Hand-over note after my visit to a firm that rents inspection equipment to waterworks.

They want a wheeled indoor inspection robot. It should patrol a pump room alone, map it, read gauges by camera, measure surface temperatures and return to its dock. Their customers lack staff for the rounds. Each unit goes to a new user every few weeks and gets kicked, stood on and shoved. One depot hand puts it right afterwards. We would build 100 a year.

What they need:

- It passes a 650 mm gap, and is at most 1,000 mm long and 1,200 mm high.
- It turns round in a 1,100 mm aisle and moves straight sideways along a gauge wall.
- It weighs at most 85 kg, the limit of their loading lift.
- It runs at 1.5 m/s and climbs 12° ramps, and holds there without power. All wheels stay down where slabs put one 10 mm out of level.
- The cameras' sight line is at least 0.8 m above the floor. It covers the full circle, from floor drains to overhead pipes.
- It runs six hours on a charge at a mean 150 W, on 48 V.
- It fits their docks: two sprung contacts, 197 and 235 mm above the floor, 20 N each, reaching 60 mm ahead of the dock's foot.
- It survives an 800 N foot on either end, a 250 N bump while braking, a 100 N sideways push at the top and a 150 N palm on the stop control.
- It works in damp rooms with dripping pipes.
- The emergency stop follows ISO 13850. One person can push a dead robot out of the way.
- The depot hand changes a battery, a wheel or the camera unit in 20 minutes each, with hand tools.

Build cost should stay under €14,000 a unit, and tooling under €40,000 in all. How it is made, and by whom, is open.

The designer's answer:

## What the pump room asks

I budget 65 kg. My tally by assembly comes to about 75 kg, so ramps and brakes are worked at 75 kg.

- Ramp: 75 × 9.81 × sin 12° = 153 N, plus about 15 N of rolling drag.
- Push at the top: 100 N × 0.986 m = 99 N·m of tipping.
- Uneven slab: 10 mm across the track.

## Turning in the aisle, then going sideways

|Running gear|Result at the brief's limits|
|---|---|
|Two driven wheels and castors|turns on the spot, cannot go sideways|
|Four fixed wheels, skidding|scrub needs 0.8 × 736 N × 207/185 = 659 N, over twice the motors' rated 280 N; no sideways travel|
|Roller wheels|go sideways, but small rollers meet a 10 mm slab edge|
|Four steered, driven wheels|does both; costs four steering drives|

I take the last. Wheelbase is 414 mm and track 370 mm. Each wheel steers ±90° about an axis through its tyre's middle. At 48° the robot turns on the spot, and its bumpers sweep a 947 mm circle.

## Keeping four tyres on the slabs

A rigid frame would lift a wheel. Springs would let the camera sway. So the front beam rocks ±2° on a 16 mm pin, between polyurethane buffers, and takes up 370 × tan 2° = 12.9 mm. More swing would put a steered tyre into its arch.

## One wheel corner, used four times

**Drive.** The ramp needs 168 N × 0.1 m / 4 = 4.2 N·m a wheel. A bought 200 mm hub motor gives 7 N·m rated and 18 peak. Its spring-applied brake holds 8 N·m, so four give 320 N at the floor, 2.1 times the ramp's pull.

**Steering.** With half the robot on one tyre and a 30 mm contact radius, scrub is about 0.8 × 368 N × 0.02 m = 6 N·m. The servo's 6.8 N·m, doubled by 24 and 48 teeth, gives about 12 after losses. Side grip of 294 N loads the lower 6005 bearing with 294 × 283/34 = 2.4 kN, against about 6.5 kN static. A hardened 8 mm pin in a groove stops the fork at ±95°, so a fault cannot wind up the harness.

## A steady sight line at 925 mm

A lifting mast would add wear and play, and 0.8 m does not need one. The fixed mast is a 60 × 60 × 3 aluminium tube. The 100 N push bends it to 100 × 735/12,400 = 6 MPa and about 0.5 mm.

Pan and tilt each use a 0.16 N·m stepper, a 2:1 belt and a 50:1 worm: 16 N·m before losses, about 6 after them, rated at 3. Pods of 2.4 kg, 20 mm out of balance, need 0.5. The worm's 3.6° lead holds the aim without a brake. A slip ring lets the head pan endlessly. The wiper needs about 1.4 N × 0.6 × 44 mm = 0.04 N·m and has 0.1.

## Battery low, electronics dry

The 48 V, 24 Ah pack lies in the frame tub and slides out at the tail. It holds 1,152 Wh, or 7.7 h at 150 W. Peak current is 4 × 12 + 4 × 7 + 4.5 = 81 A, so the main switch, fuse and contactor are 100 A types.

The wheel arches leave the shell open below, so I do not try to seal it. The electronics sit in an aluminium box on the deck, which a fan keeps full of filtered air. A gutter under the roof seam drains into the rear arches.

## Covers and the tooling limit

Eight large covers in injection moulding, at a guessed €50,000 a tool, would take ten times the tooling budget. Vacuum forming needs only simple moulds, but asks for leaning walls, even sheet and routed openings. Curved supports and small covers are printed without tools.

|Pieces|Material|Process|
|---|---|---|
|Tub, beams, pivot cheeks|mild steel S235, 2 to 4 mm|laser cut, bent; clinch nuts|
|Bumper frames; rails|S355; aluminium 6061-T6|tube and plate, welded; bar, bent|
|Steering housings, forks, head base, floor and sides|aluminium 6061-T6|milled|
|Shafts, gears, pivot pin|steel C45|turned; teeth hobbed|
|Pivot bushes; axle clamps|phosphor bronze; S355|turned; laser cut|
|Mast|aluminium 6061-T6 and 6063-T6|plate and tube, welded|
|Electronics box, head hood, sun shields|aluminium 5052-H32|laser cut, bent|
|Sides, nose, tail, front roof|ABS, 3 mm|vacuum formed, painted|
|Windows, visor|polycarbonate|vacuum formed|
|Ribs, posts, brackets, roof bows, service panel|PA12|nylon powder printing|
|Rear roof, mast covers, hatch, lenses|resin|resin printing|
|Seals and gaskets|foam, silicone|laser cut|

Motors, bearings, worm sets, battery, cameras, lidar, computer and safety relay are bought.

## Leads that survive a half turn

Each motor lead ends in a sealed plug on its fork. The harness then rises through the hollow steering shaft into a free loop, which takes the twist. Cables enter the box between foam lips. Power, CAN and Ethernet climb inside the mast to one plug under the head.

## Building it, and the depot's 20 minutes

Steering units, deck and head are built on the bench. The tub takes the front beam, rear beam, mast, deck, sides, nose, battery, tail, bumpers, rear roof and head. The front roof goes on last; the lidar's four screws free it and bare the box's lids.

- Wheel: one plug and four screws.
- Head: one plug and four bolts.
- Battery: ease the bumper's four nuts and slide it off, take out four tail screws, part three plugs, undo two thumb screws.

## Check against the brief

|Target|Verdict|
|---|---|
|650 mm gap|met: 570 mm with wheels crosswise|
|1,000 long, 1,200 high|met: 862, and 1,022 at the worst tilt|
|1,100 mm aisle; sideways|met: 947 mm; ±90° steering|
|85 kg|about 75 kg by tally; to be weighed|
|1.5 m/s|met: 860°/s on a 200 mm wheel|
|12° ramp|met: 4.2 of 7 N·m; brakes hold 2.1 times|
|10 mm slab|met: 12.9 mm|
|Sight line 0.8 m, all round|met: 925 mm level, 862 at the pane looking straight down; the roof hides floor close by|
|Six hours, 150 W, 48 V|met with a new pack: 7.7 h by capacity; six hours take 900 of its 1,152 Wh, so a pack aged below 78% must be replaced|
|Dock|met: strips at both heights, 39 mm behind the bumper's face, where the contacts reach 60; their 2 × 20 N cannot push it off against the brakes' 320 N|
|Patrol, map, gauges, surface temperatures|to be tested: lidar, zoom and thermal camera are aboard, but the software for the rounds and the thermal camera's error behind its window must be worked out before release|
|800 N foot|not met yet: with the foot near a rail's end I estimate 160 MPa in the steel frame and 260 at one notch, so the bumper frames are S355, which yields at 355, where S235 would give way at 235; but the foot can also tip the robot on to that bumper, at the rear with 800 N × 0.200 m = 160 N·m against 132 from 65 kg centred between the axles; the wheelbase must grow well past 453 mm, where both moments are 144 N·m; mast and head pull the weight rearward, and each 10 mm of that asks for 9 mm more, so the centre of gravity must be worked out first; beams, arches, the bumpers' studs and the seams of nose and tail shift with the wheels|
|250 N bump, 150 N palm|to be tested|
|100 N push|to be tested: the body first leans 2° on to a buffer, then 65 kg gives at most 118 N·m against 99|
|Damp and drips|to be tested|
|ISO 13850|to be assessed: drives stop, then lose power after 0.5 s; a yellow disc of 60 mm lies under the button, since its 48 mm head would hide a smaller one|
|Pushing it when dead|not met yet: a flat battery needs 48 V at the rescue socket to open the brakes, so a charged rescue pack goes out with each robot; the wheels stay at the angle where they stopped, and are turned straight by hand before the brakes are opened: scrub takes 6 N·m / 0.1 m = 60 N at a tyre's edge, and the drag of the unpowered steering gear comes on top and must still be measured|
|20-minute repairs|to be timed|
|€14,000; €40,000 tooling|not costed yet: parts, labour and moulds must be priced before release; formed covers, printed supports, bent sheet, bought hub motors and one repeated steering unit serve them|

All three of these weak spots must go:

- Hitting a 25 mm step at about 1 m/s or more can knock the pivot pin's head against the deck. Only 0.7 mm parts them, so the deck's notch must be cut deeper and the box's front wall set back; how far depends on how much the pivot cheeks give, which has to be calculated first.
- The contact edges protect only up to 0.3 m/s; above that, lidar and sonars must stop the robot. They act through an ordinary computer, so safety-rated laser scanners must guard every direction of travel, at a price that presses on the €14,000. The safety relay has no input left, so a safety controller must replace it and fit their fields to speed and direction; fixed fields would stop the robot in the 650 mm gap and at the dock. Their place in the shell is still to be found.
- Some plugs in the electronics box are alike but wired differently, so those leads are checked before first power-up. A later swap could disable the stop, so each plug of the stop circuit needs a key that fits only sockets wired like its own, and the two contact edges need one each, since swapped they would bar the wrong direction. The keys can be set only once the safety controller is chosen, as its sockets replace the relay's. The other leads are checked again after any work in the box.

The model below doesn't have the longer wheelbase, the room behind the pivot pin, the scanners with their controller, the plug keys or the rescue pack yet. These, the steering's drag by hand and the table's other open points hold up its release.

design.py (build123d, millimetres) builds the pieces and their assembly, and ends with product, the parts list, where each made piece names the folder of its shop programs. Its other words: bodies: what moves as one, the first standing still; joins: how the copies of a body hold; joints: a tree, each at 0 in the pose drawn; stops: copies that meet at the end of a range; couples: gears, screws, belts and cables; rolls: how it runs on the floor; cables: drawn only; order: each copy with the way it comes from, and how far; show: about six seconds of the product at work; along: threaded on before the wire is fixed; yearly: how many are made in a year; spec: the ratings, loads, sizes and flows of such a product; drives: what moves each axis; tools: tool points with their payload. Part 1 of 5:

FILE: design.py
import math
from contextlib import contextmanager
from functools import cache

from build123d import *

# x runs forward from the middle of the wheelbase, y to the robot's left, z up from the floor.

ADD, CUT, COMMON = Mode.ADD, Mode.SUBTRACT, Mode.INTERSECT
UP = (Align.CENTER, Align.CENTER, Align.MIN)
SIDES = (-1, 1)  # right, left
CLEAR = {2.5: 2.9, 3: 3.4, 4: 4.5, 5: 5.5, 6: 6.6, 8: 9}  # clearance holes
PITCH = {2: 0.4, 3: 0.5, 4: 0.7, 5: 0.8, 6: 1, 12: 1.75}
CAP_HEAD = {2: 3.8, 3: 5.5, 4: 7, 5: 8.5, 6: 10}
CLINCH = {4: (5.4, 7.9, 2), 6: (8.7, 11, 4)}  # shank, body, height

# ---- Running gear
WHEELBASE, TRACK, WHEEL_D, TYRE_W = 414, 370, 200, 56
AXLE_X, WHEEL_Y, AXLE_Z = WHEELBASE / 2, TRACK / 2, WHEEL_D / 2
STEER = {"front right": -44, "front left": -27, "rear right": 44, "rear left": 27}
STEER_RANGE, TILT_RANGE, WIPER_RANGE = 90, 90, 75
OVERRUN = 5  # degrees from the end of the steering's and the tilt's range to their hard stops
ROCK_RANGE = 2  # the front axle swings as far as the arches let a steered tyre rise
PAN, TILT = -16, 12

# ---- Skin. A plan is: nose x, front corner x and y, y at x = 0, rear corner x and y, tail x, front and rear corner radius
WALL, SEAM = 3, 0.6
SILL_Z, SILL_PLAN = 60, (384, 366, 200, 238, -354, 226, -366, 80, 30)
CREASE_PLAN = (400, 378, 224, 260, -382, 250, -396, 80, 32)
CREST_Z, CREST_PLAN = 540, (366, 340, 166, 207, -323, 203, -334, 45, 25)
CREASE_Z, CREASE_X, CREASE_RUN, CREASE_FALL = 240, -80, 310, 20  # the waist crease arches over its highest point
NOSE_DIP_X, NOSE_DIP_RUN = 300, 100
BELT = [(-400, 341), (-235, 341), (-108, 410), (-56, 410), (140, 366), (295, 329), (330, 316)]  # top edge of the grey side: x, z
MASK = [(182, 286), (158, 256), (128, 241), (65, 238), (0, 238)]  # the same edge across the nose: y, z
BEVEL, SKIRT_Z, CHIN_Z = 9, 80, 104
NOSE_X, TAIL_X = 330, -338  # the seams of nose and tail are plane
FRONT_ARCH = [(78, 40), (120, 201), (290, 194), (316, 84), (316, 40)]
REAR_ARCH = [(-330, 40), (-297, 201), (-133, 206), (-86, 40)]
ARCH_RELIEF = 3  # the front arch's return is trimmed shorter over the tyre
TRIM_R = 6  # inside corners that the router trims
SCALLOP, SCALLOP_DEPTH = [(-70, 70), (-104, 240), (-70, 346), (0, 342), (72, 314), (72, 235), (58, 70)], 4
TAIL_FACET, TAIL_FACET_DEPTH = [(-186, 250), (-150, 460), (-75, 460), (0, 460), (75, 460), (150, 460), (186, 250), (124, 250), (62, 250), (0, 250), (-62, 250), (-124, 250)], 4
CHIN_RECESS, CHIN_DEPTH = {"nose": [(140, 70), (134, 116), (118, 132), (60, 132)], "tail": [(138, 70), (130, 126), (106, 150), (54, 150)]}, 5  # behind each bumper: y, z
TAIL_TOP = [(240, 341), (213, 341), (186, 420), (170, 431), (0, 441)]  # y, z
GLASS_DEPTH, BOND = 10.5, 0.15  # how deep the black glazing lies; the glue line
ROOF_Z, ROOF_X, ROOF_R, ROOF_CROSS_R, ROOF_EDGE_R = 518, -72, 1230, 930, 7
EAVE_Z, EAVE_PLAN = 400, (388, 360, 190, 232, -358, 224, -381, 14, 14)
RIDGE_PLAN = (376, 348, 162, 207, -350, 203, -372, 14, 14)
EAVE = [(-124, 413), (-60, 443), (4, 446), (87, 443), (168, 433), (241, 422), (303, 415), (357, 412), (395, 427)]  # lower edge of the roof: x, z
ROOF_SEAM = [(-178, 540), (-178, 450), (-124, 413)]
SPOILER = [(-395, 450), (-355, 433), (-300, 433)]
PAD_Z, PAD_TOP = 523, [(202, 68), (160, 100), (-40, 104), (-150, 60)]  # the lidar's pad: half of its flat top
PAD_SLOPE = 35
LIDAR_X, LIDAR_D, LIDAR_Z, LIDAR_H, LIDAR_CAP_D = 101, 103, 532, 72, 140
LIDAR_SCREW_R, LIDAR_FOOT_R, SEAL_GAP = 61, 38, 1
LIDAR_PLATE_T, LIDAR_DOWELS, CAP_CORD = 8, (22.5, 157.5), 2  # the pedestal's top, the angles of its dowels, and the O-ring that grips the cap
PILLARS, CAP_VENT_D = (34, 51), 2.5  # the pedestal's legs from its middle; the ways by which air leaves the cap
BOW_X, BOW_Z, BOW_BOLTS, ROOF_SCREW = (-183.9, -177), 448, [(-192, 457), (-192, 489)], (150, 476)  # the bows under the roof's seam: web, foot, x and z, y and z
GUTTER_W, GUTTER_DEPTH, GUTTER_LIP, UPSTAND = 20, 14, 2.5, 8  # the gutter on them, and the rim round the mast's core
DRAIN, HOSE_D = ((-173, 205, 470), (-169, 224, 238)), (10, 7)  # the ends of its drain hoses; outside and bore
STRIP_L, STRIP_H, STRIPS = 124, 7, [(209, 240, -4), (-213, 252, 1)]  # side light strips: x, z, slope
SONAR_D, SONAR_FACE_D, FRONT_SONAR, REAR_SONAR = 22, 36, (152, 205), (160, 231)  # y, z
LAMP_TOP = [(50, 238), (60, 263), (120, 271), (176, 290)]  # upper edge of a headlamp: y, z
VISOR_TOP = [(240, 416), (100, 427), (0, 429)]
HATCH_W, HATCH_H, HATCH_Z, HATCH_MAGNET_Y = 166, 94, 334, 76
SERVICE_X, SERVICE_WELL, SERVICE_SCREW, SWITCH_BODY = -334, (134, 72), (55, 268), (48, 34)  # the panel behind the hatch stands on the rear beam
CONTROLS = {"Main switch": (-38, 334, 22), "Service socket": (37, 318, 22), "Reset button": (2, 353, 16), "Brake release": (37, 353, 16), "Rescue socket": (2, 318, 16)}  # on it: y, z, thread
CONTROL_L, SWITCH_POLE, TAIL_PLUG_AT = 22, 16, (12, 268)
CONTACT_L, CONTACT_H, CONTACT_T, CONTACT_X, CONTACT_Z, CONTACT_STUD_Y = 116, 17, 3, -392, (197, 235), 40
CONTACT_BACK_X = -379
TAIL_SCREW, PILLAR_SCREW, SKIRT_SCREW = (213, 324), (209, 392), (-10, 98)
POST_SCREW, POST_Z, POST_W = (318, 150, 300), (232, 410), 20  # the posts behind the nose's seam
STOP_X, STOP_D, STOP_STROKE = 318, 48, 4
STOP_DISC = (60, 1)  # the yellow disc under the stop button: diameter, thickness
ANTENNA, ANTENNA_Z, ANTENNA_L = (-305, 177), 488, 117
PROBE_X, LUG_Y, LUG_L = -119, 16, 4.5  # a lug keeps the probe and the stop button from turning
ROOF_GASKET_T, ROOF_GASKET_SQUEEZED = 3, 1.8  # closed-cell foam under both; it takes up the roof's curve
LED_BOARD, LED_HOLE_X, LED_PAD_X = (96, 14, 1.6), 44, 37
MAST_FOOT_Z, MAST_TOP_Z = 490, 701  # a mast or cap ring is: rear x, front x, y, front chamfer x and y, rear chamfer x and y
MAST_FOOT, MAST_TOP = (-297, -137, 80, 24, 28, 5, 5), (-282, -150, 68, 20, 24, 5, 5)
MAST_RECESS, MAST_RECESS_DEPTH = [(-278, 530), (-176, 530), (-181, 686), (-269, 686)], 1.2  # the sunk field in each side: x, z
MAST_SCREW_Y, MAST_SCREW_Z, MAST_SHELF_Z = 37, (513, 595, 680), (555, 650)
CAP_RINGS = [(702, (-292, -144, 75, 18, 22, 8, 8)), (735, (-345, -138, 113, 30, 52, 52, 45)), (793, (-345, -138, 113, 30, 52, 52, 45)), (802, (-336, -147, 104, 26, 47, 47, 41))]
MICROPHONE_Z, BEACON_BOARD, BEACON_LEAN = 746, (-218, 93, 739), 49
CAP_SEAM = (-292, 48)  # the seams of the cover in the cap's back: front x, y
BUMPER_X, BUMPER_Z, BUMPER_STRAIGHT, BUMPER_R, BUMPER_SWEEP, BUMPER_END = 398, 96, 165, 80, 32, 26
RAIL_T, BUMPER_H, EDGE_DEPTH, BUMPER_ARM_Y, REAR_BUMPER_SHIFT = 6, 25, 24, 122, 6

# ---- Frame
TUB_T, TUB_X, TUB_Y, TUB_FLANGE_Y, TUB_Z, TUB_TOP = 2, 332, 77, 102, 85, 224
FLANGE_Y, PLATE_T = 90, 3  # the line of screws on the tub's flanges; beams and brackets
BEAM_W, BEAM_Y, BEAM_Z, BEAM_TOP, PAD_SCREW_X, PAD_END_X = 96, 216, 240, 286, 25, 62
PIVOT_Z, PIVOT_D, BUSH_D, BLOCK_L, BLOCK_W, BLOCK_SCREW = 262, 16, 20, 83, 56, (30, 21)
CHEEK_T, CHEEK_GAP, CHEEK_Z, CHEEK_FLANGE, CHEEK_SCREW_X, CHEEK_SCREW_Z = 4, 51.3, (110, 232), 27, 34, (120, 195)
CHEEK_ROOT_Y, CHEEK_ROOT_R, CHEEK_EYE, CHEEK_WINDOW, CHEEK_WINDOW_Z = 59, 12, 20, (96, 74), 157
BUFFER_D, BUFFER_H = 20, 12.5
BUMPER_TUBE, BUMPER_TUBE_X, BUMPER_TUBE_Z = (30, 15, 1.5), 336, 82  # width, height, wall; its inner and its lower face
BUMPER_PAD, RAIL_SCREW, BUMPER_STUDS, EAR_SLOT, EAR_FORK = (62, 26, 4), (23.5, 100.5), [(262, 104), (304, 136)], 12, 6
SHELL_SCREW_X, SKIRT_BAR_W, SKIRT_BAR_SCREW_Y = 323, 40, 25
FAN_H, FAN_HOLES, FAN_BORE, FILTER_T = 25, 71.5, 74, 5
BATTERY, BATTERY_STEP, BATTERY_PAD, PAD_SQUEEZED = (345, 146, 130), (22, 124, 40), (72, 8, 6), 4.4
CHEEK_BACK_X = AXLE_X - CHEEK_GAP - CHEEK_T
BATTERY_X = CHEEK_BACK_X - PAD_SQUEEZED - BATTERY[0] / 2
BATTERY_BACK_X, BATTERY_PLUG_Z = BATTERY_X - BATTERY[0] / 2, 203
BATTERY_PLUG, PLUG_NOSE = (72, 28, 56), (66, 22, 16)  # width, height, length
RUNNER, RUNNER_Y = (476, 14, 5), 62
KEEL_Y, KEEL, BATTERY_KEY_X, BATTERY_KEY_L = 10, (8, 4), -300, 40  # turned end for end, the battery's keel meets the key
END_STOP, END_STOP_X, END_STOP_SCREW = (38, 100, 62), BATTERY_BACK_X - PAD_SQUEEZED, (23, 35)  # foot, width, height; its face; its screws from there
GROUND_STUD = (-297, -FLANGE_Y)
STRAP_X, STRAP_W = -40, 30
DECK, DECK_Z, POST_X = (301, 456, 5), 254, 110
RIB_SCREWS = [(-100, 191), (60, 191)]
DECK_TOP = DECK_Z + DECK[2]
BOX_X, BOX_Y, BOX_TOP, BOX_T, BOX_R = (-149.5, 145.5), 181, 380, 1, 1.5  # the electronics box on the deck
BOX_FLANGE, BOX_RIM, LID_LAP, LID_NOTCH, OUTLET_AT = 16, 18, 15, (56, 61), (-86, 330)
LID_SCREWS = [(-120, 9.5), (15, 9.5), (136.5, 84), (120, 171), (15, 171), (-120, 171), (-140.5, 95)]
ENTRY_Z, ENTRY_WINDOWS, ENTRY_H, CABLE_SEAL = 350, [(-148, -30), (-24, 24), (30, 148)], 22, (312, 20, 6)
ENTRIES = {  # where each cable passes an end wall of the box: y, diameter
    "rear": {"right servo": (-140, 6), "left servo": (-126, 6), "right motor": (-110, 6), "right strips": (-99, 3), "left motor": (-88, 6), "frame": (-72, 8), "minus": (-56, 8), "plus": (-38, 8),
             "microphone": (-13, 3), "thermal": (-7, 5), "zoom": (0, 5), "head motors": (6.5, 4), "head": (13, 5), "beacons": (19, 3),
             "reset": (38, 3), "release feed": (45, 3), "release": (52, 3), "service": (60, 5), "edge": (68, 4), "battery": (76, 3), "sonars": (83, 3),
             "right antenna": (90, 3), "left antenna": (97, 3), "left strips": (110, 3), "probe": (126, 3)},
    "front": {"right servo": (-140, 6), "left servo": (-126, 6), "right motor": (-110, 6), "left motor": (-88, 6), "lidar": (0, 5), "speaker": (19, 3),
              "stop button": (68, 4), "edge": (76, 4), "sonars": (88, 3), "headlamps": (96, 3)}}
UNITS = {  # centres, length, width, height; all stand on the deck but the speaker, which lies in the tub
    "Computer": ([(-92, 0)], 110, 130, 52), "Wheel driver": ([(-72, -140), (72, -140)], 120, 74, 31), "Router": ([(69, 140)], 96, 58, 28),
    "Safety relay": ([(131, 133)], 23, 68, 56), "Converter": ([(4, 60)], 74, 56, 32), "Contactor": ([(101, 0)], 42, 42, 58), "Precharge unit": ([(101, -59)], 50, 30, 24),
    "Inertial sensor": ([(-2, 0)], 36, 22, 14), "Fuse box": ([(12, -62)], 88, 58, 30), "Audio unit": ([(72, 80)], 52, 20, 18), "Speaker": ([(AXLE_X, 0)], 56, 50, 26)}
ON_DECK = [name for name in UNITS if name != "Speaker"]
SHELLS = {  # a socket's shell and its opening: no plug goes into one of another kind; RJ45 to IEC 60603-7
    "signal": (8, 8, 6.2, 6.2), "power": (15, 15, 12.6, 12.6), "motor": (15, 17, 12.2, 14.6), "servo": (11, 17, 8.6, 15), "plus": (13, 18, 10.6, 15.4), "minus": (15.5, 13, 13.2, 10.6), "RJ45": (16, 14, 11.9, 8.4)}
RELAY_WAYS = (["precharge", "watchdog", "head", "rear edge", "supply", "head motors"], ["contactor", "front driver", "rear driver", "stop button", "front edge", "reset"])
SOCKETS = {  # on top of each unit, by its job: kind, x, y
    "Computer": {"audio": ("signal", 49, -30), "watchdog": ("signal", 49, -14), "network": ("RJ45", 45, 8), "supply": ("power", 45, 30)},
    "Wheel driver": {"right motor": ("motor", -48, 27), "left motor": ("motor", -32, 27), "left servo": ("servo", -16, 27), "right servo": ("servo", 0, 27), "minus": ("minus", 16, 27), "plus": ("plus", 32, 27),
                     "CAN in": ("signal", 48, 29), "CAN out": ("signal", 48, 15), "safety": ("signal", 0, -31), "release in": ("signal", 24, -31), "release out": ("signal", 40, -31)},
    "Router": {"supply": ("signal", -38, -21), **{job: ("RJ45", 17 * k - 34, 20) for k, job in enumerate(("service", "computer", "zoom", "thermal", "lidar"))},
               "left antenna": ("SMA", 20, -21), "right antenna": ("SMA", 38, -21)},
    "Safety relay": {job: ("signal", 5.5 * side, 11 * k - 27.5) for side, row in zip(SIDES, RELAY_WAYS) for k, job in enumerate(row)},
    "Converter": {"in": ("power", 18, 19), "out": ("power", 0, 19)},
    "Contactor": {"drives": ("stud", 0, -12), "battery": ("stud", 0, 12), "coil": ("signal", -13, 0), "mirror": ("signal", 13, 0)},
    "Precharge unit": {job: ("signal", 12 * k - 18, 9) for k, job in enumerate(("in", "out", "coil", "relay"))},
    "Fuse box": {"frame": ("minus", -34, -19), "rear minus": ("minus", -17, -19), "rear plus": ("plus", 0, -19), "front minus": ("minus", 17, -19), "front plus": ("plus", 34, -19),
                 "battery": ("minus", -34, 19), "switch": ("plus", -17, 19), "to contactor": ("plus", 0, 19), "from contactor": ("plus", 17, 19), "converter": ("power", 34, 19),
                 "release": ("signal", -38, 0), "to precharge": ("signal", 28, 0), "from precharge": ("signal", 38, 0)},
    "Audio unit": {job: ("signal", 16 * k - 16, 0) for k, job in enumerate(("microphone", "computer", "speaker"))},
    "Inertial sensor": {"CAN": ("signal", 0, 5)}, "Speaker": {"in": ("signal", 0, 19)}}
EAR = 10  # the mounting ears of these units
BOARD, BOARD_AT, BOARD_POST = (160, 76, 1.6), (-62, 140), 8
PLUG_ROWS = (["fan", "head", "computer", "probe", "drives", "right strips", "attitude", "supply"],  # along the control board's two long edges
             ["rear sonars", "left strips", "beacons", "front sonars", "headlamps", "router", "safety", "head motors"])
BOARD_PLUGS = {name: (18 * k - 63, side * 30) for side, row in zip(SIDES, PLUG_ROWS) for k, name in enumerate(row)} | {"battery": (-73, 4)}
CORE, CORE_X, CORE_T, MAST_PLATE_T = 60, -214, 3, 8

# ---- Wheel module. Its own axes: z on the steering axis, y inboard along the axle
RIM_D, AXLE_D, AXLE_FLAT, HUB_SCREW_R = 146, 16, 6.5, 63
LEG_Y, LEG_W, LEG_TOP, LEG_SCREWS = (34, 64), 52, 210, [(s * 17, y) for s in SIDES for y in (41.5, 56.5)]
CLAMP_T, CLAMP_SCREWS, AXLE_COLLAR = 10, [(math.copysign(13.5, x), y) for x, y in LEG_SCREWS], 4
LEAD_Y, PLUG_Z, PLUG_L, PLUG_SCREW_X = 83, 158, 60, 21  # the motor's lead climbs behind the leg, through a plug
CROWN_Z, CROWN_SCREW_R, SPIGOT_D = (208, 232), 20.5, 22
FLANGE_D, FLANGE_T = 54, 6
HOUSING_Z, HOUSING_R, HOUSING_Y, COVER_T = (BEAM_Z + PLATE_T, 310), 36, 73, 6
HOUSING_SCREWS, HOUSING_DOWELS = [(s * 29, y) for s in SIDES for y in (29, 64)], [(s * 29, 46) for s in SIDES]
GEAR_Z, GEAR_W, GEAR_BORE, MODULE, GEAR_TEETH, PINION_TEETH = 289, 12, 20, 1.25, 48, 24
BACKLASH, PINION_BORE, GEAR_KEYWAY, PINION_KEYWAY = 0.06, 8.02, 4.03, 3.03  # keyways to DIN 6885, D10
PINION_Y = MODULE * (GEAR_TEETH + PINION_TEETH) / 2
SERVO_SCREW_R, SERVO_L, ENCODER_SCREW_X = 18, 132, 30
LOOP_X, LOOP_Z, LOOP_R = 280, 405, 35  # the harness's free loop over the steering shaft
STOP_PIN_D, STOP_PIN_L, STOP_PIN_R, STOP_PIN_HOLE = 8, 22, 21, 7.98  # a hardened pin in the gear: the drive's 24 N m bend it to 216 MPa, a run into the stop to 600
STOP_GROOVE = (8.6, 3.5)  # it runs in the cover's groove: width, depth
BRAKE_Y = -4  # the stator's web stands off centre, to leave room for the brake's coil
SEAT, GRIP = 0.006, 0.01  # k5: what a shaft's bearing seat stands over, on the radius; M7: what a housing's is under, across
DOWEL_SLIP, DOWEL_CLOCK = 4.03, 4.2  # the hole that locates, and one that only clocks
BEARINGS = {"6005": (25, 32, 47, 12), "6003": (17, 22.8, 35, 10), "6805": (25, 28.8, 37, 7), "6803": (17, 19.9, 26, 5)}  # bore, inner ring, outside, width

# ---- Camera head. Its own axes: z on the pan axis
HEAD_X, BASE_Z, BASE, BASE_SCREW = -236, 803, (98, 130, 58), (37, 53)
BASE_WAIST, BASE_POCKET, BASE_FLANGE_T, BASE_GAP, VENT_AT = (26, 36, 55), (82, 62), 14, 1, (-8, 808)
HEAD_SOCKET_X, HEAD_SOCKET_SCREW_Y, HEAD_SPACER_D, ACCESS_D = 8, 16, 12, 8.5
HEAD_Z, HEAD_W, HEAD_L, FLOOR_T, SIDE_T, HOOD_T = (863, 986), 116, 114, 8, 6, 1.5
TILT_Z, SPINDLE_Z, SPINDLE_SCREW_R = 925, 832, 20
FLOOR_TOP, SIDE_Y = HEAD_Z[0] + FLOOR_T, HEAD_W / 2 - SIDE_T
WORM_MODULE, WORM_TEETH, WORM_D, WORM_RISE, BELT_CENTRES = 1, 50, 16, 15, 45.5
WORM_CENTRES = (WORM_MODULE * WORM_TEETH + WORM_D) / 2
CRADLE_W, CRADLE_U, CRADLE_SCREW_U, CRADLE_GRIP, BELT_TRAVEL = 22, (-22, -16, 21, 27), (-8, 13), 3.5, 1.6
PULLEY_U, PULLEY_D = 33, {20: 12.2, 40: 25}  # GT2
POD, POD_Y, POD_WALL, POD_SCREW_IN = (119, 91, 105), 107.5, 3, 7
SHIELD_L, SHIELD_SCREW, SHIELD_GAP, SHIELD_RISE = 150, (32, 34), 3, 7
WINDOW_D, WINDOW_T, WINDOW_GAP, WINDOW_LEDGE, THERMAL_RECESS = 52, 3, 0.2, (5, 2), 2  # the gap all round a pane; the lap and thickness of its ledge
WIPER_AT, WIPER_L, SLED = (-31, 36), 76, (64, 40, 19.5)
LEAF, LEAF_Z, LEAF_FREE, BLADE_Z = (7, 0.5), 11, 4, 8  # the wiper's arm is a leaf spring, bent so many degrees further than it sits: 1.4 N on the glass
GASKET_T, GASKET_SQUEEZED = 1, 0.8
HOME_R, HOME_SCREW, TILT_STOP_R = 20, (5, 31), 40
SLIP_RING_L, SLIP_RING_SCREW_R = 39, 10
PAN_SEAL, TILT_SEAL, WIPER_SEAL = (48, 56, 4), (28, 43, 4), (3, 7, 3)  # bore, outside, width
PAN_SEAL_SEAT, PAN_SEAL_LEAD = 4.5, (1.1, 3)  # the depth of its shoulder; the cone of 20 degrees that opens its lip
HEAD_BOARD, HEAD_BOARD_AT = (40, 80, 1.6), (-33, 914)
HEAD_PLUGS = {"supply": (11.5, -27.5), "motor supply": (-1, 35.5), "zoom link": (-12, -25), "thermal link": (-1, -26.5),
              "zoom": (-12, -17), "thermal": (-12, -9), "wiper": (-11.5, -1), "pan": (-12, 8), "tilt": (-12, 17)}


# ======== Skin

def crease_z(x):
    return CREASE_Z - CREASE_FALL * ((x - CREASE_X) / CREASE_RUN) ** 2 - 1.6 * CREASE_FALL * (max(x - NOSE_DIP_X, 0) / NOSE_DIP_RUN) ** 2


def both_sides(half):
    """A whole outline from its half, given as (u, v) with u across the robot."""
    return half + [(-u, v) for u, v in half[::-1] if u]


def turning(points):
    """+1 if the outline runs counter-clockwise."""
    return math.copysign(1, sum(a[0] * b[1] - a[1] * b[0] for a, b in zip(points, points[1:] + points[:1])))


def outline(points, plane=Plane.XY, radius=0, inside=0):
    """A face from its corners, with a radius on the outside corners and another on the inside ones."""
    bend = lambda a, b, c: turning(points) * (Vector(b) - Vector(a)).normalized().cross((Vector(c) - Vector(b)).normalized()).Z
    bends = [(b, bend(a, b, c)) for a, b, c in zip(points[-1:] + points, points, points[1:] + points[:1])]
    with BuildSketch() as sketch:
        Polygon(*points[::int(turning(points))], align=None)
        for size, way in ((radius, 1), (inside, -1)):
            corners = [v for v in sketch.vertices() if any(b * way > 0.02 and (Vector(p) - Vector(v)).length < 1e-5 for p, b in bends)]
            if size and corners:
                fillet(corners, size)
    return plane * sketch.sketch.face()


def prism(points, plane, start=-500, end=500, radius=0, inside=0):
    """An outline drawn out along its plane's normal. Plane.XZ takes (x, z) and runs toward the right side; Plane.YZ takes (y, z)."""
    return Solid.extrude(outline(points, plane.offset(start), radius, inside), plane.z_dir * (end - start))


def block(x0, x1, y0, y1, z0, z1):
    return Solid.make_box(abs(x1 - x0), abs(y1 - y0), abs(z1 - z0), Plane((min(x0, x1), min(y0, y1), min(z0, z1))))


def rod(start, way, d, length):
    return Solid.make_cylinder(d / 2, length, Plane(start, z_dir=way))


def plan_wire(plan, inset, height):
    """One ring of the skin: four long arcs and four corners, lifted to height(x)."""
    nose, fx, fy, waist, rx, ry, tail, front_r, rear_r = plan
    with BuildSketch() as sketch:
        with BuildLine():
            ThreePointArc((fx, -fy), (nose, 0), (fx, fy))
            ThreePointArc((fx, fy), (0, waist), (rx, ry))
            ThreePointArc((rx, ry), (tail, 0), (rx, -ry))
            ThreePointArc((rx, -ry), (0, -waist), (fx, -fy))
        make_face()
        fillet(sketch.vertices().group_by(Axis.X)[-1], front_r)
        fillet(sketch.vertices().group_by(Axis.X)[0], rear_r)
        if inset:
            offset(amount=-inset)
    edges = []
    for arc in sorted(sketch.edges(), key=lambda e: (math.atan2((e @ 0.5).Y, (e @ 0.5).X) + 0.1) % math.tau):
        spots = [arc @ (k / 8) for k in range(9)]
        if spots[0].cross(spots[-1]).Z < 0:
            spots.reverse()
        edges.append(Edge.make_spline([Vector(p.X, p.Y, height(p.X)) for p in spots], parameters=list(range(9))))
    return Wire(edges)


@cache
def skin(inset=0):
    """The body as one solid, leaning in above and below the waist crease."""
    rings = [(SILL_PLAN, lambda x: SILL_Z), (CREASE_PLAN, crease_z), (CREST_PLAN, lambda x: CREST_Z)]
    return Solid.make_loft([plan_wire(plan, inset, height) for plan, height in rings], ruled=True)


OUTWARD = {"side": Vector(0, -1, 0), "nose": Vector(1, 0, 0), "tail": Vector(-1, 0, 0)}


@cache
def on_skin(face, u, z, inset=0):
    """Point and outward normal of the right side at x = u, or of the nose or tail at y = u."""
    start = Vector(u, 0, z) if face == "side" else Vector(0, u, z)
    return max(skin(inset).find_intersection_points(Axis(start, OUTWARD[face])), key=lambda hit: hit[0].dot(OUTWARD[face]))


def inset_points(points, by):
    """The corners of a convex outline, moved inward."""
    turn, moved = turning(points), []
    for before, here, after in zip(points[-1:] + points, points, points[1:] + points[:1]):
        a, b = (Vector(here) - Vector(before)).normalized(), (Vector(after) - Vector(here)).normalized()
        p = Vector(here) + Vector(-a.Y - b.Y, a.X + b.X) * (turn * by / (1 + a.dot(b)))
        moved.append((p.X, p.Y))
    return moved


def draped(face, points, steps, shallow=False):
    """A cutter that follows the skin: steps are (depth under the skin, how far the outline is drawn in)."""
    out, rings = OUTWARD[face], []
    for depth, by in steps:
        ring = []
        for (u0, z0), (u, z) in zip(points, inset_points(points, by)):
            level = on_skin(face, *((u, z) if shallow else (u0, max(z0, SILL_Z + 1))))[0].dot(out) - depth
            ring.append((Vector(u, 0, z) if face == "side" else Vector(0, u, z)) + out * level)
        rings.append(ring)
    levels = [p.dot(out) for ring in rings for p in ring]
    flat = lambda ring, level: [p + out * (level - p.dot(out)) for p in ring]
    rings = [flat(rings[0], max(levels) + 10), *rings, flat(rings[-1], min(levels) - 10)]
    return Solid.make_loft([Wire.make_polygon(ring) for ring in rings], ruled=True)


def arch(points, wall):
    """A wheel arch: an eased edge, then a steep return."""
    (x0, z0), (x1, z1) = points[1:3]
    points = [*points[:2], ((x0 + x1) / 2, (z0 + z1) / 2), *points[2:]]
    return draped("side", points, [(-2 + 0.9 * wall, -9.8 - 0.5 * wall), (1.5 + 0.73 * wall, -3.3 - 0.75 * wall), (78 + 0.45 * wall, 35 - 0.9 * wall)])


def dent(face, points, depth, wall):
    """A shallow facet pressed into a panel."""
    return draped(face, points, [(wall - 2, -6), (wall + depth + 2, 24)], face == "tail") - skin(depth + wall)


def chin(face, wall):
    """The recess behind a bumper."""
    half = [(0, CHIN_RECESS[face][0][1]), (70, CHIN_RECESS[face][0][1]), *CHIN_RECESS[face], (0, CHIN_RECESS[face][-1][1])]
    return draped(face, half + [(-y, z) for y, z in half[-2:0:-1]], [(wall - 2, -3 - 0.45 * wall), (wall + CHIN_DEPTH + 2, 9 - 0.45 * wall)], True) - skin(CHIN_DEPTH + wall)


def belt_stations():
    """The top edge of the grey panels from the right rear to the middle of the nose: point and level outward normal."""
    spots = [on_skin("side", x, z) for x, z in [(-335, BELT[0][1]), *BELT[1:4], (40, 388), *BELT[4:5], (220, 347), *BELT[5:]]]
    spots += [on_skin("nose", -y, z) for y, z in MASK]
    stations = [(p, Vector(n.X, n.Y).normalized()) for p, n in spots]
    return [(stations[0][0] + Vector(-80, 4, 0), stations[0][1]), *stations]


@cache
def belt_bevel(wall):
    """What lies outside the bevel along the top of the grey panels."""
    right = belt_stations()
    flip = lambda v: Vector(v.X, -v.Y, v.Z)
    stations, sections = right + [(flip(p), flip(n)) for p, n in right[-2::-1]], []
    for k, (p, n) in enumerate(stations):
        run = stations[min(k + 1, len(stations) - 1)][0] - stations[max(k - 1, 0)][0]
        drop = wall * run.length / math.hypot(run.X, run.Y)  # more where the edge climbs
        steps = [(-12 + 0.93 * wall, -42 - 0.4 * drop), (2 + 0.85 * wall, -7 - 0.65 * drop), (26 + 0.6 * wall, 15 - 0.9 * drop)]  # depth and height
        slope = [p - n * depth + Vector(0, 0, rise) for depth, rise in steps]
        sections.append(Wire.make_polygon([*slope, *(Vector(q.X, q.Y, CREST_Z + 10) for q in slope[::-2])]))
    return Solid.make_loft(sections, ruled=True)


@cache
def side_form(wall):
    """The solid that the right side panel lies on (wall = WALL) or fills (wall = 0)."""
    with BuildPart() as form:
        add(skin(wall) & block(-420, NOSE_X + 30, -300, -170, SILL_Z + 5, 440))
        add(belt_bevel(wall), mode=CUT)
        add(dent("side", SCALLOP, SCALLOP_DEPTH, wall), mode=CUT)
        for points in (FRONT_ARCH, REAR_ARCH):
            add(arch(points, wall), mode=CUT)
    return form.part


def crossing(z, a, b):
    """The point at height z on the line through a and b."""
    return a[0] + (b[0] - a[0]) * (z - a[1]) / (b[1] - a[1]), z


def side_outline():
    top = [crossing(FRONT_ARCH[k][1] + ARCH_RELIEF, *leg) for k, leg in ((2, FRONT_ARCH[2:4]), (1, FRONT_ARCH[:2]))]
    sill = [crossing(CHIN_Z, *FRONT_ARCH[2:4]), *top, crossing(SKIRT_Z, *FRONT_ARCH[:2]),
            crossing(SKIRT_Z, *REAR_ARCH[2:]), *REAR_ARCH[2:0:-1], crossing(SKIRT_Z, *REAR_ARCH[:2])]
    return [(TAIL_X, SKIRT_Z), (TAIL_X, BELT[0][1]), *BELT[1:], (NOSE_X, CHIN_Z), *sill]


@cache
def nose_form(wall):
    return (skin(wall) & block(NOSE_X - 20, 420, -260, 260, SILL_Z + 5, 350)) - belt_bevel(wall) - chin("nose", wall)


def mask_line():
    """The nose's top edge seen from the front: half of it, y and z."""
    return [(-(p - n * BEVEL).Y, p.Z) for p, n in belt_stations()[-len(MASK) - 1:]]


@cache
def tail_form(wall):
    return (skin(wall) & block(-420, -300, -260, 260, SILL_Z + 5, 480)) - dent("tail", TAIL_FACET, TAIL_FACET_DEPTH, wall) - chin("tail", wall)


@cache
def roof_crown(inset):
    """The roof's double curve."""
    r, top = ROOF_CROSS_R - inset, ROOF_Z - inset
    edge = top - r + math.sqrt(r * r - 300 ** 2)
    with BuildPart() as crown:
        with BuildSketch(Plane.YZ.offset(ROOF_X)):
            with BuildLine():
                ThreePointArc((-300, edge), (0, top), (300, edge))
                Polyline((300, edge), (300, 200), (-300, 200), (-300, edge))
            make_face()
        revolve(axis=(pivot := Axis((ROOF_X, 0, ROOF_Z - ROOF_R), (0, 1, 0))), revolution_arc=60)
    return crown.part.rotate(pivot, -30)


def roof_z(x, y):
    sag = ROOF_CROSS_R - math.sqrt(ROOF_CROSS_R ** 2 - y * y)
    return ROOF_Z - ROOF_R + math.sqrt((ROOF_R - sag) ** 2 - (x - ROOF_X) ** 2)


@cache
def roof_form(wall):
    """The roof with its brow, spoiler and lidar pad."""
    rings = [plan_wire(EAVE_PLAN, wall, lambda x: EAVE_Z), plan_wire(RIDGE_PLAN, wall, lambda x: CREST_Z)]
    top = [(x, y) for x, y in PAD_TOP] + [(x, -y) for x, y in PAD_TOP[::-1]]
    slope, drop = math.radians(PAD_SLOPE), 76
    top = inset_points(top, wall * math.tan(slope / 2))
    foot = inset_points(top, -drop / math.tan(slope) / 1.25)
    with BuildPart() as roof:
        add(Solid.make_loft(rings, ruled=True))
        add(roof_crown(wall), mode=COMMON)
        fillet(max(roof.faces(), key=lambda f: f.center().Z).edges(), ROOF_EDGE_R - wall)
        loft([outline(foot, Plane.XY.offset(PAD_Z - wall - drop)), outline(top, Plane.XY.offset(PAD_Z - wall))], ruled=True)
    return roof.part


def eave_z(x):
    line = [(-400, ROOF_SEAM[1][1]), ROOF_SEAM[1], *EAVE]
    (x0, z0), (x1, z1) = next(pair for pair in zip(line, line[1:]) if x <= pair[1][0])
    return z0 + (z1 - z0) * (x - x0) / (x1 - x0)


def roof_trim():
    """The front roof seen from above: its rim is trimmed 1 mm into the wall."""
    low, high = (plan_wire(plan, 1, lambda x: 0).edges() for plan in (EAVE_PLAN, RIDGE_PLAN))

    def rim(edge, t):
        a, b = low[edge] @ t, high[edge] @ t
        p = a
        for _ in range(3):
            p = a + (b - a) * ((eave_z(p.X) - EAVE_Z) / (CREST_Z - EAVE_Z))
        return p.X, p.Y

    side = [rim(2, k / 400) for k in range(401)]
    stations = sorted({*range(-160, 341, 40), *(x for x, z in EAVE[:-2]), ROOF_SEAM[1][0]}, reverse=True)
    half = [rim(0, k / 16) for k in range(8, 17)] + [rim(1, k / 4) for k in range(1, 5)] + [min(side, key=lambda p: abs(p[0] - x)) for x in stations]
    return half + [(x, -y) for x, y in half[:0:-1]]


# ======== Features

def spot(x, y, z, way=(0, 0, 1)):
    """A place whose z axis points along way: out of a hole, or from a screw's tip to its head."""
    return Location(Plane((x, y, z), z_dir=way))


def grid(x, y, z, way=(0, 0, 1)):
    return [spot(a * x, b * y, z, way) for a in SIDES for b in SIDES]


def ring(r, count, z, first=45, way=(0, 0, 1)):
    return [spot(r * math.cos(t), r * math.sin(t), z, way) for t in (math.radians(first + 360 * k / count) for k in range(count))]


def flipped(place, depth=0):
    """The far side of a wall: depth below place, looking the other way."""
    return place * Pos(0, 0, -depth) * Rot(180, 0, 0)


def spun(profile):
    """A solid of revolution about z from its (radius, z) corners."""
    return Solid.revolve(outline(profile, Plane.XZ), 360, Axis.Z)


def cut_at(tool, places):
    add([place * tool for place in places], mode=CUT)


def drill(d, depth, places, over=0):
    cut_at(rod((0, 0, over), (0, 0, -1), d, depth + over), places)


def tap(d, depth, places):
    """A blind thread, with the tap drill two pitches deeper."""
    drill(d, depth, places)
    drill(d - PITCH[d], depth + 2 * PITCH[d], places)


def counterbore(size, depth, sink, places):
    drill(CLEAR[size], depth, places)
    drill(CAP_HEAD[size] + 1, sink, places)


def countersink(size, depth, places):
    """For ISO 10642."""
    r, head = CLEAR[size] / 2, 1.12 * size
    cut_at(spun([(0, 0), (head, 0), (r, r - head), (r, -depth), (0, -depth)]), places)


def seat(d, depth, place, lead=0.5):
    """A bore with a lead-in chamfer."""
    cut_at(spun([(0, 0), (d / 2 + lead, 0), (d / 2, -lead), (d / 2, -depth), (0, -depth)]), [place])


def plate(length, width, z0, z1, radius, x=0, y=0):
    corners = [(x + a * length / 2, y + b * width / 2) for a, b in ((1, 1), (-1, 1), (-1, -1), (1, -1))]
    return prism(corners, Plane.XY, z0, z1, radius)


def rectangle(u, v, width, height):
    return [(u + a * width / 2, v + b * height / 2) for a, b in ((1, 1), (-1, 1), (-1, -1), (1, -1))]


def folded(middle_line, t, radius, plane, start, end):
    """Bent sheet from the middle line of its section; radius is the inside one."""
    with BuildSketch() as section:
        with BuildLine():
            FilletPolyline(*middle_line, radius=radius + t / 2)
        trace(line_width=t)
    return Solid.extrude(plane.offset(start) * section.sketch.face(), plane.z_dir * (end - start))


def gear_outline(module, teeth, backlash):
    """Involute teeth of 20 degrees, one of them on the x axis."""
    pitch = module * teeth / 2
    base, root, tip = pitch * math.cos(math.radians(20)), pitch - 1.25 * module, pitch + module
    involute = lambda r: math.tan(a := math.acos(min(base / r, 1))) - a
    half = lambda r: (math.pi * module / 2 - backlash) / (2 * pitch) + involute(pitch) - involute(r)
    at = lambda r, angle: Vector(r * math.cos(angle), r * math.sin(angle))
    radii, edges = [root + (tip - root) * k / 5 for k in range(6)], []
    for k in range(teeth):
        middle = k * math.tau / teeth
        rising, falling = ([at(r, middle + way * half(r)) for r in radii[::-way]] for way in (-1, 1))
        edges += [Edge.make_spline(rising), Edge.make_three_point_arc(rising[-1], at(tip, middle), falling[0]), Edge.make_spline(falling),
                  Edge.make_three_point_arc(falling[-1], at(root, middle + math.pi / teeth), at(root, middle + math.tau / teeth - half(root)))]
    return Face(Wire(edges))


def turned_piece(profile):
    with BuildPart() as piece:
        with BuildSketch(Plane.XZ):
            Polygon(*profile[::int(turning(profile))], align=None)
        revolve(axis=Axis.Z)
    return piece.part


def sleeve(outside, bore, length):
    return turned_piece([(bore / 2, 0), (outside / 2, 0), (outside / 2, length), (bore / 2, length)])


def mirrored(part):
    with BuildPart() as other:
        add(part)
        mirror(about=Plane.XZ, mode=Mode.REPLACE)
    return other.part


def hexagon(across_flats, z0, z1):
    return Solid.extrude(Face(Wire.make_polygon([p.position for p in ring(across_flats / math.sqrt(3), 6, z0, 0)])), (0, 0, z1 - z0))


# ======== Standard parts

def standard(name):
    """A catalogue screw, nut, insert, pin or magnet from its designation."""
    kind, size = name.split()
    d, length = ([float(v) for v in size.lstrip("M").split("x")] + [0])[:2]
    r, tip = d / 2, 0.12 * d
    shank = [(0, -length), (r - tip, -length), (r, tip - length)]
    with BuildPart() as part:
        if kind == "ISO4762":
            add(spun([*shank, (r, 0), (CAP_HEAD[d] / 2, 0), (CAP_HEAD[d] / 2, 0.9 * d), (0.45 * CAP_HEAD[d], d), (0, d)]))
            add(hexagon({2: 1.5, 3: 2.5}.get(d, d - 1), 0.45 * d, d), mode=CUT)
        elif kind == "ISO7380":
            head = 5.25 if d == 6 else 0.95 * d
            add(spun([*shank, (r, 0), (head, 0), (head, 0.08 * d), (0.9 * head, 0.22 * d), (0.7 * head, 0.41 * d), (0.42 * head, 0.55 * d), (0, 0.55 * d)]))
            add(hexagon({3: 2, 4: 2.5, 5: 3, 6: 4}[d], 0.2 * d, d), mode=CUT)
        elif kind == "ISO10642":
            add(spun([*shank, (r, -0.62 * d), (1.12 * d, 0), (0, 0)]))
            add(hexagon({3: 2, 4: 2.5, 5: 3}[d], -0.44 * d, 0), mode=CUT)
        elif kind == "ISO4017":
            add([spun([*shank, (r, 0), (0, 0)]), hexagon(1.6 * d, 0, 0.7 * d)])
        elif kind == "ISO7089":
            add(sleeve(*{4: (9, 4.3, 0.8), 5: (10, 5.3, 1), 6: (12, 6.4, 1.6)}[d]))
        elif kind == "ISO4026":
            add(spun([*shank, (r, 0), (0, 0)]))
            add(hexagon(r, -0.5 * d, 0), mode=CUT)
        elif kind == "TAPPING":
            add(spun([(0, -length), (0.2, -length), (r, 0.8 * d - length), (r, 0), (0.95 * d, 0), (0.95 * d, 0.48 * d), (0.63 * d, 0.83 * d), (0, 0.83 * d)]))
            add([block(-0.45 * d, 0.45 * d, -0.25, 0.25, 0.4 * d, d), block(-0.25, 0.25, -0.45 * d, 0.45 * d, 0.4 * d, d)], mode=CUT)
        elif kind in ("ISO2338", "MAGNET", "STUD"):
            ease = {"ISO2338": 0.1 * d, "MAGNET": 0.15, "STUD": 0.4}[kind]
            add(spun([(0, 0), *([(r, 0)] if kind == "STUD" else [(r - ease, 0), (r, ease)]), (r, length - ease), (r - ease, length), (0, length)]))
        elif kind == "RIVET":
            dome = [(r, 0), (0.87 * d, 0), (0.72 * d, 0.3 * d), (0.4 * d, 0.52 * d), (0, 0.6 * d)]
            add(spun(dome + [(u, -length - v) for u, v in dome[::-1]]))
        elif kind == "CLINCH":
            neck, body, height = CLINCH[d]
            add(spun([(r, -0.9), (neck / 2, -0.9), (neck / 2, 0), (body / 2, 0), (body / 2, height), (r, height)]))
        elif kind == "INSERT":
            add(spun([(r, -length), (r + 0.5, -length), (r + 0.5, 0), (r, 0)]))
        else:
            flats, height = {"ISO4035 M3": (5.5, 1.5), "ISO4032 M4": (7, 3.2), "ISO4035 M6": (10, 3), "ISO4035 M16x1": (24, 8),
                             "ISO7040 M5": (8, 4.7), "ISO7040 M6": (10, 5.2), "ISO7040 M12": (18, 10.8)}[name]
            add(hexagon(flats, 0, height))
            if kind == "ISO7040":
                add(spun([(0, height), (0.47 * flats, height), (0.4 * flats, height + 0.3 * d), (0, height + 0.3 * d)]))
            drill(d, 20, [spot(0, 0, 20)])
    return part.part


def bearing_ring(number, which):
    bore, middle, outside, width = BEARINGS[number]
    r, face, way = (bore / 2, middle / 2, 1) if which == "inner" else (outside / 2, middle / 2 + 0.05, -1)
    return turned_piece([(face, 0), (r + way * 0.3, 0), (r, 0.3), (r, width - 0.3), (r + way * 0.3, width), (face, width)])


def make_stop_pin():
    """ISO 8734."""
    r = STOP_PIN_D / 2
    return turned_piece([(0, 0), (r - 0.3, 0), (r, 1), (r, STOP_PIN_L - 0.3), (r - 0.3, STOP_PIN_L), (0, STOP_PIN_L)])


def make_thumb_screw():
    """DIN 464 M6x10."""
    return turned_piece([(0, -10), (2.3, -10), (3, -9.3), (3, 0), (6, 0), (6, 10), (11.5, 10), (12, 10.5), (12, 14.5), (11.5, 15), (0, 15)])


def panel_nut(d, height):
    with BuildPart() as nut:
        add(hexagon(d + 6, 0, height))
        drill(d, height, [spot(0, 0, height)])
    return nut.part


def hex_post(size, flats, length, stud):
    """A male-female spacer: the stud points down from z = 0."""
    with BuildPart() as post:
        add(hexagon(flats, 0, length))
        add(rod((0, 0, 0), (0, 0, -1), size, stud))
        drill(size, min(length - 1.5, 2.5 * size), [spot(0, 0, length)])
    return post.part


def make_deck_post():
    return hex_post(6, 10, DECK_Z - TUB_TOP, 8)


def make_board_post():
    return hex_post(3, 5, BOARD_POST, 4.5)


# ======== Frame

def tub_nuts():
    """Where M6 clinch nuts sit in the tub, on the face that bears them."""
    under = [-AXLE_X + s * x for s in SIDES for x in (PAD_SCREW_X, PAD_END_X)] + [AXLE_X, STRAP_X, -POST_X, POST_X]
    flanges = [spot(x, s * FLANGE_Y, TUB_TOP - TUB_T, (0, 0, -1)) for x in under for s in SIDES]
    return flanges + end_stop_screws(TUB_Z)


def bumper_place(end):
    return Location() if end == "front" else Rot(0, 0, 180) * Pos(REAR_BUMPER_SHIFT, 0, 0)


def bumper_studs(end, y):
    return [bumper_place(end) * spot(x, s * y, z, (0, s, 0)) for s in SIDES for x, z in BUMPER_STUDS]


def cheek_screws():
    return [spot(AXLE_X + a * CHEEK_SCREW_X, s * TUB_Y, z, (0, s, 0)) for a in SIDES for s in SIDES for z in CHEEK_SCREW_Z]


def fan_screws(place):
    return [place * hole for hole in grid(FAN_HOLES / 2, FAN_HOLES / 2, 0)]


def skirt_bar_screws():
    return [spot(SKIRT_SCREW[0], s * SKIRT_BAR_SCREW_Y, TUB_Z + TUB_T) for s in SIDES]


def shell_screws(way, z):
    """Nose and tail are screwed on from below, through the tub's flanges."""
    return [spot(way * SHELL_SCREW_X, s * FLANGE_Y, z, (0, 0, -1)) for s in SIDES]


def end_stop_screws(z):
    return [spot(END_STOP_X - END_STOP_SCREW[0], s * END_STOP_SCREW[1], z, (0, 0, -1)) for s in SIDES]


def make_frame_tub():
    m = TUB_T / 2
    with BuildPart() as tub:
        add(folded(both_sides([(TUB_FLANGE_Y, TUB_TOP - m), (TUB_Y - m, TUB_TOP - m), (TUB_Y - m, TUB_Z + m)]), TUB_T, TUB_T, Plane.YZ, -TUB_X, TUB_X))
        drill(CLINCH[6][0], TUB_T, tub_nuts())
        drill(CLEAR[6], TUB_T, cheek_screws() + skirt_bar_screws() + [place for way in SIDES for place in shell_screws(way, TUB_TOP - TUB_T)])
        drill(6, TUB_T, [spot(*GROUND_STUD, TUB_TOP), *bumper_studs("front", TUB_Y), *bumper_studs("rear", TUB_Y)])
        drill(CLINCH[4][0], TUB_T, unit_screws("Speaker", TUB_Z + TUB_T))
    return tub.part


def module_place(side):
    """A wheel module on its beam: its y axis points inboard."""
    return Pos(0, side * WHEEL_Y, 0) * Rot(0, 0, 90 + side * 90)

def beam(holes):
    m, top = PLATE_T / 2, BEAM_Z + PLATE_T
    with BuildPart() as channel:
        add(folded(both_sides([(BEAM_W / 2 - m, BEAM_TOP), (BEAM_W / 2 - m, BEAM_Z + m)]), PLATE_T, PLATE_T, Plane.XZ, -BEAM_Y, BEAM_Y))
        for side in SIDES:
            drill(FLANGE_D + 1, PLATE_T, [module_place(side) * spot(0, 0, top)])
            drill(CLINCH[6][0], PLATE_T, [module_place(side) * spot(x, y, top) for x, y in HOUSING_SCREWS])
        drill(CLEAR[6], PLATE_T, grid(*holes, top))
    return channel.part


BEAM_BACK_X = -AXLE_X - BEAM_W / 2


def service_screws(x):
    return [spot(x, s * SERVICE_SCREW[0], SERVICE_SCREW[1], (-1, 0, 0)) for s in SIDES]


def tail_plug_screws(x):
    return [spot(x, TAIL_PLUG_AT[0] + s * PLUG_SCREW_X, TAIL_PLUG_AT[1], (-1, 0, 0)) for s in SIDES]


def make_rear_beam():
    with BuildPart() as channel:
        add(beam((PAD_SCREW_X, FLANGE_Y)))
        drill(CLINCH[6][0], PLATE_T, service_screws(-BEAM_W / 2))
        drill(CLINCH[4][0], PLATE_T, tail_plug_screws(-BEAM_W / 2))
    return channel.part


def make_front_beam():
    with BuildPart() as channel:
        add(beam(BLOCK_SCREW))
        drill(25, BEAM_W, [spot(BEAM_W / 2, 0, PIVOT_Z, (1, 0, 0))])  # round the bushes
    return channel.part


def make_beam_pad():
    with BuildPart() as pad:
        Box(2 * PAD_END_X + 20, 20, BEAM_Z - TUB_TOP, align=UP)
        drill(CLEAR[6], BEAM_Z - TUB_TOP, [spot(s * x, 0, BEAM_Z - TUB_TOP) for s in SIDES for x in (PAD_SCREW_X, PAD_END_X)])
    return pad.part


def make_pivot_block():
    low, high = BEAM_Z + PLATE_T - PIVOT_Z, 16
    with BuildPart() as body:
        add(plate(BLOCK_L, BLOCK_W, low, high, 4))
        for s in SIDES:
            seat(BUSH_D, BLOCK_L, spot(s * BLOCK_L / 2, 0, 0, (s, 0, 0)))
        tap(6, 12, grid(*BLOCK_SCREW, low, (0, 0, -1)))
    return body.part


def make_pivot_bush():
    r, bore, collar = BUSH_D / 2 + 0.015, PIVOT_D / 2, CHEEK_GAP - 0.3 - BLOCK_L / 2
    return turned_piece([(bore, -20), (r - 0.5, -20), (r, -19.5), (r, 0), (12, 0), (12, collar), (bore + 0.5, collar), (bore, collar - 0.5)])


def make_pivot_pin():
    r, grip = PIVOT_D / 2 - 0.03, 2 * (CHEEK_GAP + CHEEK_T)
    with BuildPart() as pin:
        add(spun([(0, -5), (12, -5), (12, 0), (r, 0), (r, grip - 0.7), (r - 0.5, grip - 0.2), (6, grip - 0.2), (6, grip + 19), (5, grip + 20), (0, grip + 20)]))
        add([block(-13, 13, s * 9.5, s * 13, -5, 0) for s in SIDES], mode=CUT)  # flats for a 19 spanner
    return pin.part


def make_pivot_washer():
    return sleeve(26, 12.5, 4)


def make_pivot_cheek():
    """Drawn ahead of the beam. It takes the front wheels' thrust: its flanges turn back and reach up close under the beam."""
    m, y, top, outer = CHEEK_T / 2, TUB_Y - TUB_T - 0.1, CHEEK_Z[1], CHEEK_GAP + CHEEK_T
    line = [(-y + m, CHEEK_GAP - CHEEK_FLANGE), (-y + m, CHEEK_GAP + m), (y - m, CHEEK_GAP + m), (y - m, CHEEK_GAP - CHEEK_FLANGE)]
    flat_y = y - 2 * CHEEK_T
    tab = [(flat_y, CHEEK_SCREW_Z[1]), (flat_y, top), (CHEEK_ROOT_Y, top), (CHEEK_EYE, PIVOT_Z + CHEEK_EYE)]
    with BuildPart() as cheek:
        add(folded([(x, y) for y, x in line], CHEEK_T, CHEEK_T, Plane.XY, *CHEEK_Z))
        add(prism(both_sides(tab), Plane.YZ, CHEEK_GAP, outer, inside=CHEEK_ROOT_R))
        add(prism(rectangle(0, CHEEK_WINDOW_Z, *CHEEK_WINDOW), Plane.YZ, CHEEK_GAP, outer, radius=15), mode=CUT)
        drill(PIVOT_D, CHEEK_T, [spot(outer, 0, PIVOT_Z, (1, 0, 0))])
        drill(CLINCH[6][0], CHEEK_T, [spot(CHEEK_SCREW_X, s * y, z, (0, s, 0)) for s in SIDES for z in CHEEK_SCREW_Z])
    return cheek.part


def make_rock_buffer():
    return turned_piece([(0, -8), (3, -8), (3, 0), (BUFFER_D / 2, 0), (BUFFER_D / 2, BUFFER_H), (0, BUFFER_H)])


def skirt_place(side):
    """On the skirt, square to it across the robot."""
    p, n = on_skin("side", *SKIRT_SCREW, SCALLOP_DEPTH)
    return spot(p.X, -side * p.Y, p.Z, (0, -side * n.Y, n.Z))


def make_skirt_bar():
    m, tab = TUB_T / 2, skirt_place(1) * Pos(0, 0, -WALL - 0.8)
    middle, lean = (tab * Pos(0, 0, -m)).position, tab.z_axis.direction
    at = lambda z: (middle.Y - (z - middle.Z) * lean.Z / lean.Y, z)
    with BuildPart() as bar:
        add(folded(both_sides([at(middle.Z + 10), at(TUB_Z - m)]), TUB_T, TUB_T, Plane.YZ, SKIRT_SCREW[0] - SKIRT_BAR_W / 2, SKIRT_SCREW[0] + SKIRT_BAR_W / 2))
        drill(CLINCH[4][0], 10, [skirt_place(s) for s in SIDES])
        drill(CLINCH[6][0], 2 * TUB_T, skirt_bar_screws())
    return bar.part


def rail_screws(x, arms=(-BUMPER_ARM_Y, BUMPER_ARM_Y)):
    return [spot(x, y + s * RAIL_SCREW[0], RAIL_SCREW[1], (-1, 0, 0)) for y in arms for s in SIDES]


def bumper_tube(middle, plane, start, end):
    width, height, wall = BUMPER_TUBE
    z = BUMPER_TUBE_Z + height / 2
    with BuildPart() as tube:
        add(prism(rectangle(middle, z, width, height), plane, start, end, radius=wall + 1))
        add(prism(rectangle(middle, z, width - 2 * wall, height - 2 * wall), plane, start, end, radius=1), mode=CUT)
    return tube.part


def make_bumper_bracket():
    """The cross tube; with its arms, pads and ears it bears a foot of 800 N, and the robot is lifted and towed by it."""
    reach = BUMPER_ARM_Y + BUMPER_TUBE[0] / 2 + 4
    return bumper_tube(BUMPER_TUBE_X + BUMPER_TUBE[0] / 2, Plane.XZ, -reach, reach)


def make_bumper_arm():
    return bumper_tube(0, Plane.YZ, BUMPER_TUBE_X + BUMPER_TUBE[0], BUMPER_X - BUMPER_PAD[2])


def make_bumper_pad():
    width, height, t = BUMPER_PAD
    with BuildPart() as pad:
        add(prism(rectangle(0, BUMPER_TUBE_Z + height / 2, width, height), Plane.YZ, BUMPER_X - t, BUMPER_X, radius=4))
        drill(CLEAR[6], t, rail_screws(BUMPER_X - t, [0]))
        drill(5, t, [spot(BUMPER_X, 0, BUMPER_TUBE_Z + BUMPER_TUBE[1] / 2, (1, 0, 0))])  # it vents the arm for welding
    return pad.part


def make_bumper_ear():
    """Its fork is welded round the cross tube. It hooks on two studs in the tub's wall: with their nuts eased, the bumper slides off."""
    ((x0, z0), (x1, z1)), (width, height, wall), x = BUMPER_STUDS, BUMPER_TUBE, BUMPER_TUBE_X
    front, low, high = x + width, BUMPER_TUBE_Z - EAR_FORK, BUMPER_TUBE_Z + height + EAR_FORK
    edge = [(x0 - EAR_SLOT, z0 - 16), (x - 10, low), (front, low), (front, high), (x + 5, high), (x1 + 20, z1 + 18), (x1 - EAR_SLOT, z1 + 18), (x1 - EAR_SLOT, z1 - 12), (x0 - EAR_SLOT, z0 + 12)]
    with BuildPart() as ear:
        add(prism(edge, Plane.XZ, -PLATE_T / 2, PLATE_T / 2, 3, 6))
        add(prism(rectangle(front, (low + high) / 2, 2 * width, height + 0.2), Plane.XZ, radius=wall + 1), mode=CUT)
        add([prism(rectangle(u - EAR_SLOT, v, 2 * EAR_SLOT + CLEAR[6], CLEAR[6]), Plane.XZ, radius=CLEAR[6] / 2 - 0.01) for u, v in BUMPER_STUDS], mode=CUT)
    return ear.part


def bumper_line(x):
    """Straight across at x, with both ends swept back."""
    r, sweep = BUMPER_R + x - BUMPER_X, math.radians(BUMPER_SWEEP)
    on_arc = lambda s, t: Vector(x - r + r * math.cos(t), s * (BUMPER_STRAIGHT + r * math.sin(t)), BUMPER_Z)
    end = lambda s: on_arc(s, sweep) + Vector(-math.sin(sweep), s * math.cos(sweep), 0) * BUMPER_END
    bow = lambda s: [on_arc(s, t) for t in (0, sweep / 2, sweep)]
    return Wire([Edge.make_line(end(-1), on_arc(-1, sweep)), Edge.make_three_point_arc(*bow(-1)[::-1]), Edge.make_line(on_arc(-1, 0), on_arc(1, 0)),
                 Edge.make_three_point_arc(*bow(1)), Edge.make_line(on_arc(1, sweep), end(1))])


def bumper_section(path):
    """x outward, y upright."""
    return Plane(path @ 0, x_dir=(path % 0).cross(Vector(0, 0, 1)), z_dir=path % 0)


def make_bumper_rail():
    path = bumper_line(BUMPER_X + RAIL_T / 2)
    with BuildPart() as rail:
        with BuildSketch(bumper_section(path)):
            Rectangle(RAIL_T, BUMPER_H)
        sweep(path=path)
        drill(6, RAIL_T, rail_screws(BUMPER_X))
        drill(8.5, RAIL_T, [spot(BUMPER_X, 0, BUMPER_Z, (-1, 0, 0))])
    return rail.part


def make_contact_edge():
    path = bumper_line(BUMPER_X + RAIL_T)
    with BuildPart() as edge:
        with BuildSketch(bumper_section(path)) as section:
            Rectangle(EDGE_DEPTH, BUMPER_H, align=(Align.MIN, Align.CENTER))
            fillet(section.vertices().group_by(Axis.X)[-1], 10)
        sweep(path=path)
        add(rod((BUMPER_X - RAIL_T, 0, BUMPER_Z), (1, 0, 0), 8, 2 * RAIL_T))  # its M8 socket
    return edge.part


def make_fan():
    with BuildPart() as fan:
        add(plate(80, 80, 0, FAN_H, 4))
        drill(76, FAN_H, [spot(0, 0, FAN_H)])
        add(rod((0, 0, 0), (0, 0, 1), 32, 23))
        add([Rot(0, 0, a) * block(-39, 39, -1.5, 1.5, 0, 3) for a in (0, 90)])
        add([Rot(0, 0, 360 * k / 7) * Pos(25, 0, 14) * Rot(35, 0, 0) * block(-12, 11, -9, 9, -0.7, 0.7) for k in range(7)])
        drill(4, FAN_H, fan_screws(Pos(0, 0, FAN_H)))
    return fan.part


def make_fan_filter():
    with BuildPart() as guard:
        add(plate(84, 84, 0, FILTER_T, 5))
        add([block(-30, 30, y - 2.5, y + 2.5, 0, FILTER_T) for y in range(-28, 29, 8)], mode=CUT)
        drill(CLEAR[4], FILTER_T, fan_screws(Pos(0, 0, FILTER_T)))
    return guard.part


def plug_nose():
    """Along x from the socket's mouth; one corner is cut off, so that it goes in one way only."""
    y, z = PLUG_NOSE[0] / 2, PLUG_NOSE[1] / 2
    return prism([(-y, -z), (y, -z), (y, z), (6 - y, z), (-y, z - 6)], Plane.YZ, 0, PLUG_NOSE[2], radius=1)


def make_battery_plug():
    """It stands out to the back of the rear beam, and is pulled by its ribbed sides."""
    width, height, length = BATTERY_PLUG
    with BuildPart() as plug:
        add([plug_nose(), prism(rectangle(0, 0, width, height), Plane.YZ, -length, 0, radius=3)])
        drill(6, height, [spot(-x, s * (width / 2 + 1), height / 2) for s in SIDES for x in range(16, length, 8)])
    return plug.part


def make_battery():
    (length, width, height), (deep, wide, high) = BATTERY, BATTERY_STEP
    mouth = Pos(-length / 2, 0, BATTERY_PLUG_Z - TUB_Z - TUB_T - RUNNER[2])
    with BuildPart() as pack:
        add(plate(length, width, 0, height, 6))
        add(block(-length / 2, deep - length / 2, -wide / 2, wide / 2, height - high, height), mode=CUT)  # the step for its socket
        add(mouth * prism(rectangle(0, 0, *BATTERY_PLUG[:2]), Plane.YZ, 0, deep, radius=3))
        add(mouth * plug_nose(), mode=CUT)
        add(prism(rectangle(0, 73, 90, 20), Plane.YZ, -length / 2, 18 - length / 2, radius=8), mode=CUT)  # the grip that it is pulled by
        add(block(-length / 2, length / 2, KEEL_Y - KEEL[0] / 2, KEEL_Y + KEEL[0] / 2, -KEEL[1], 0))
    return pack.part
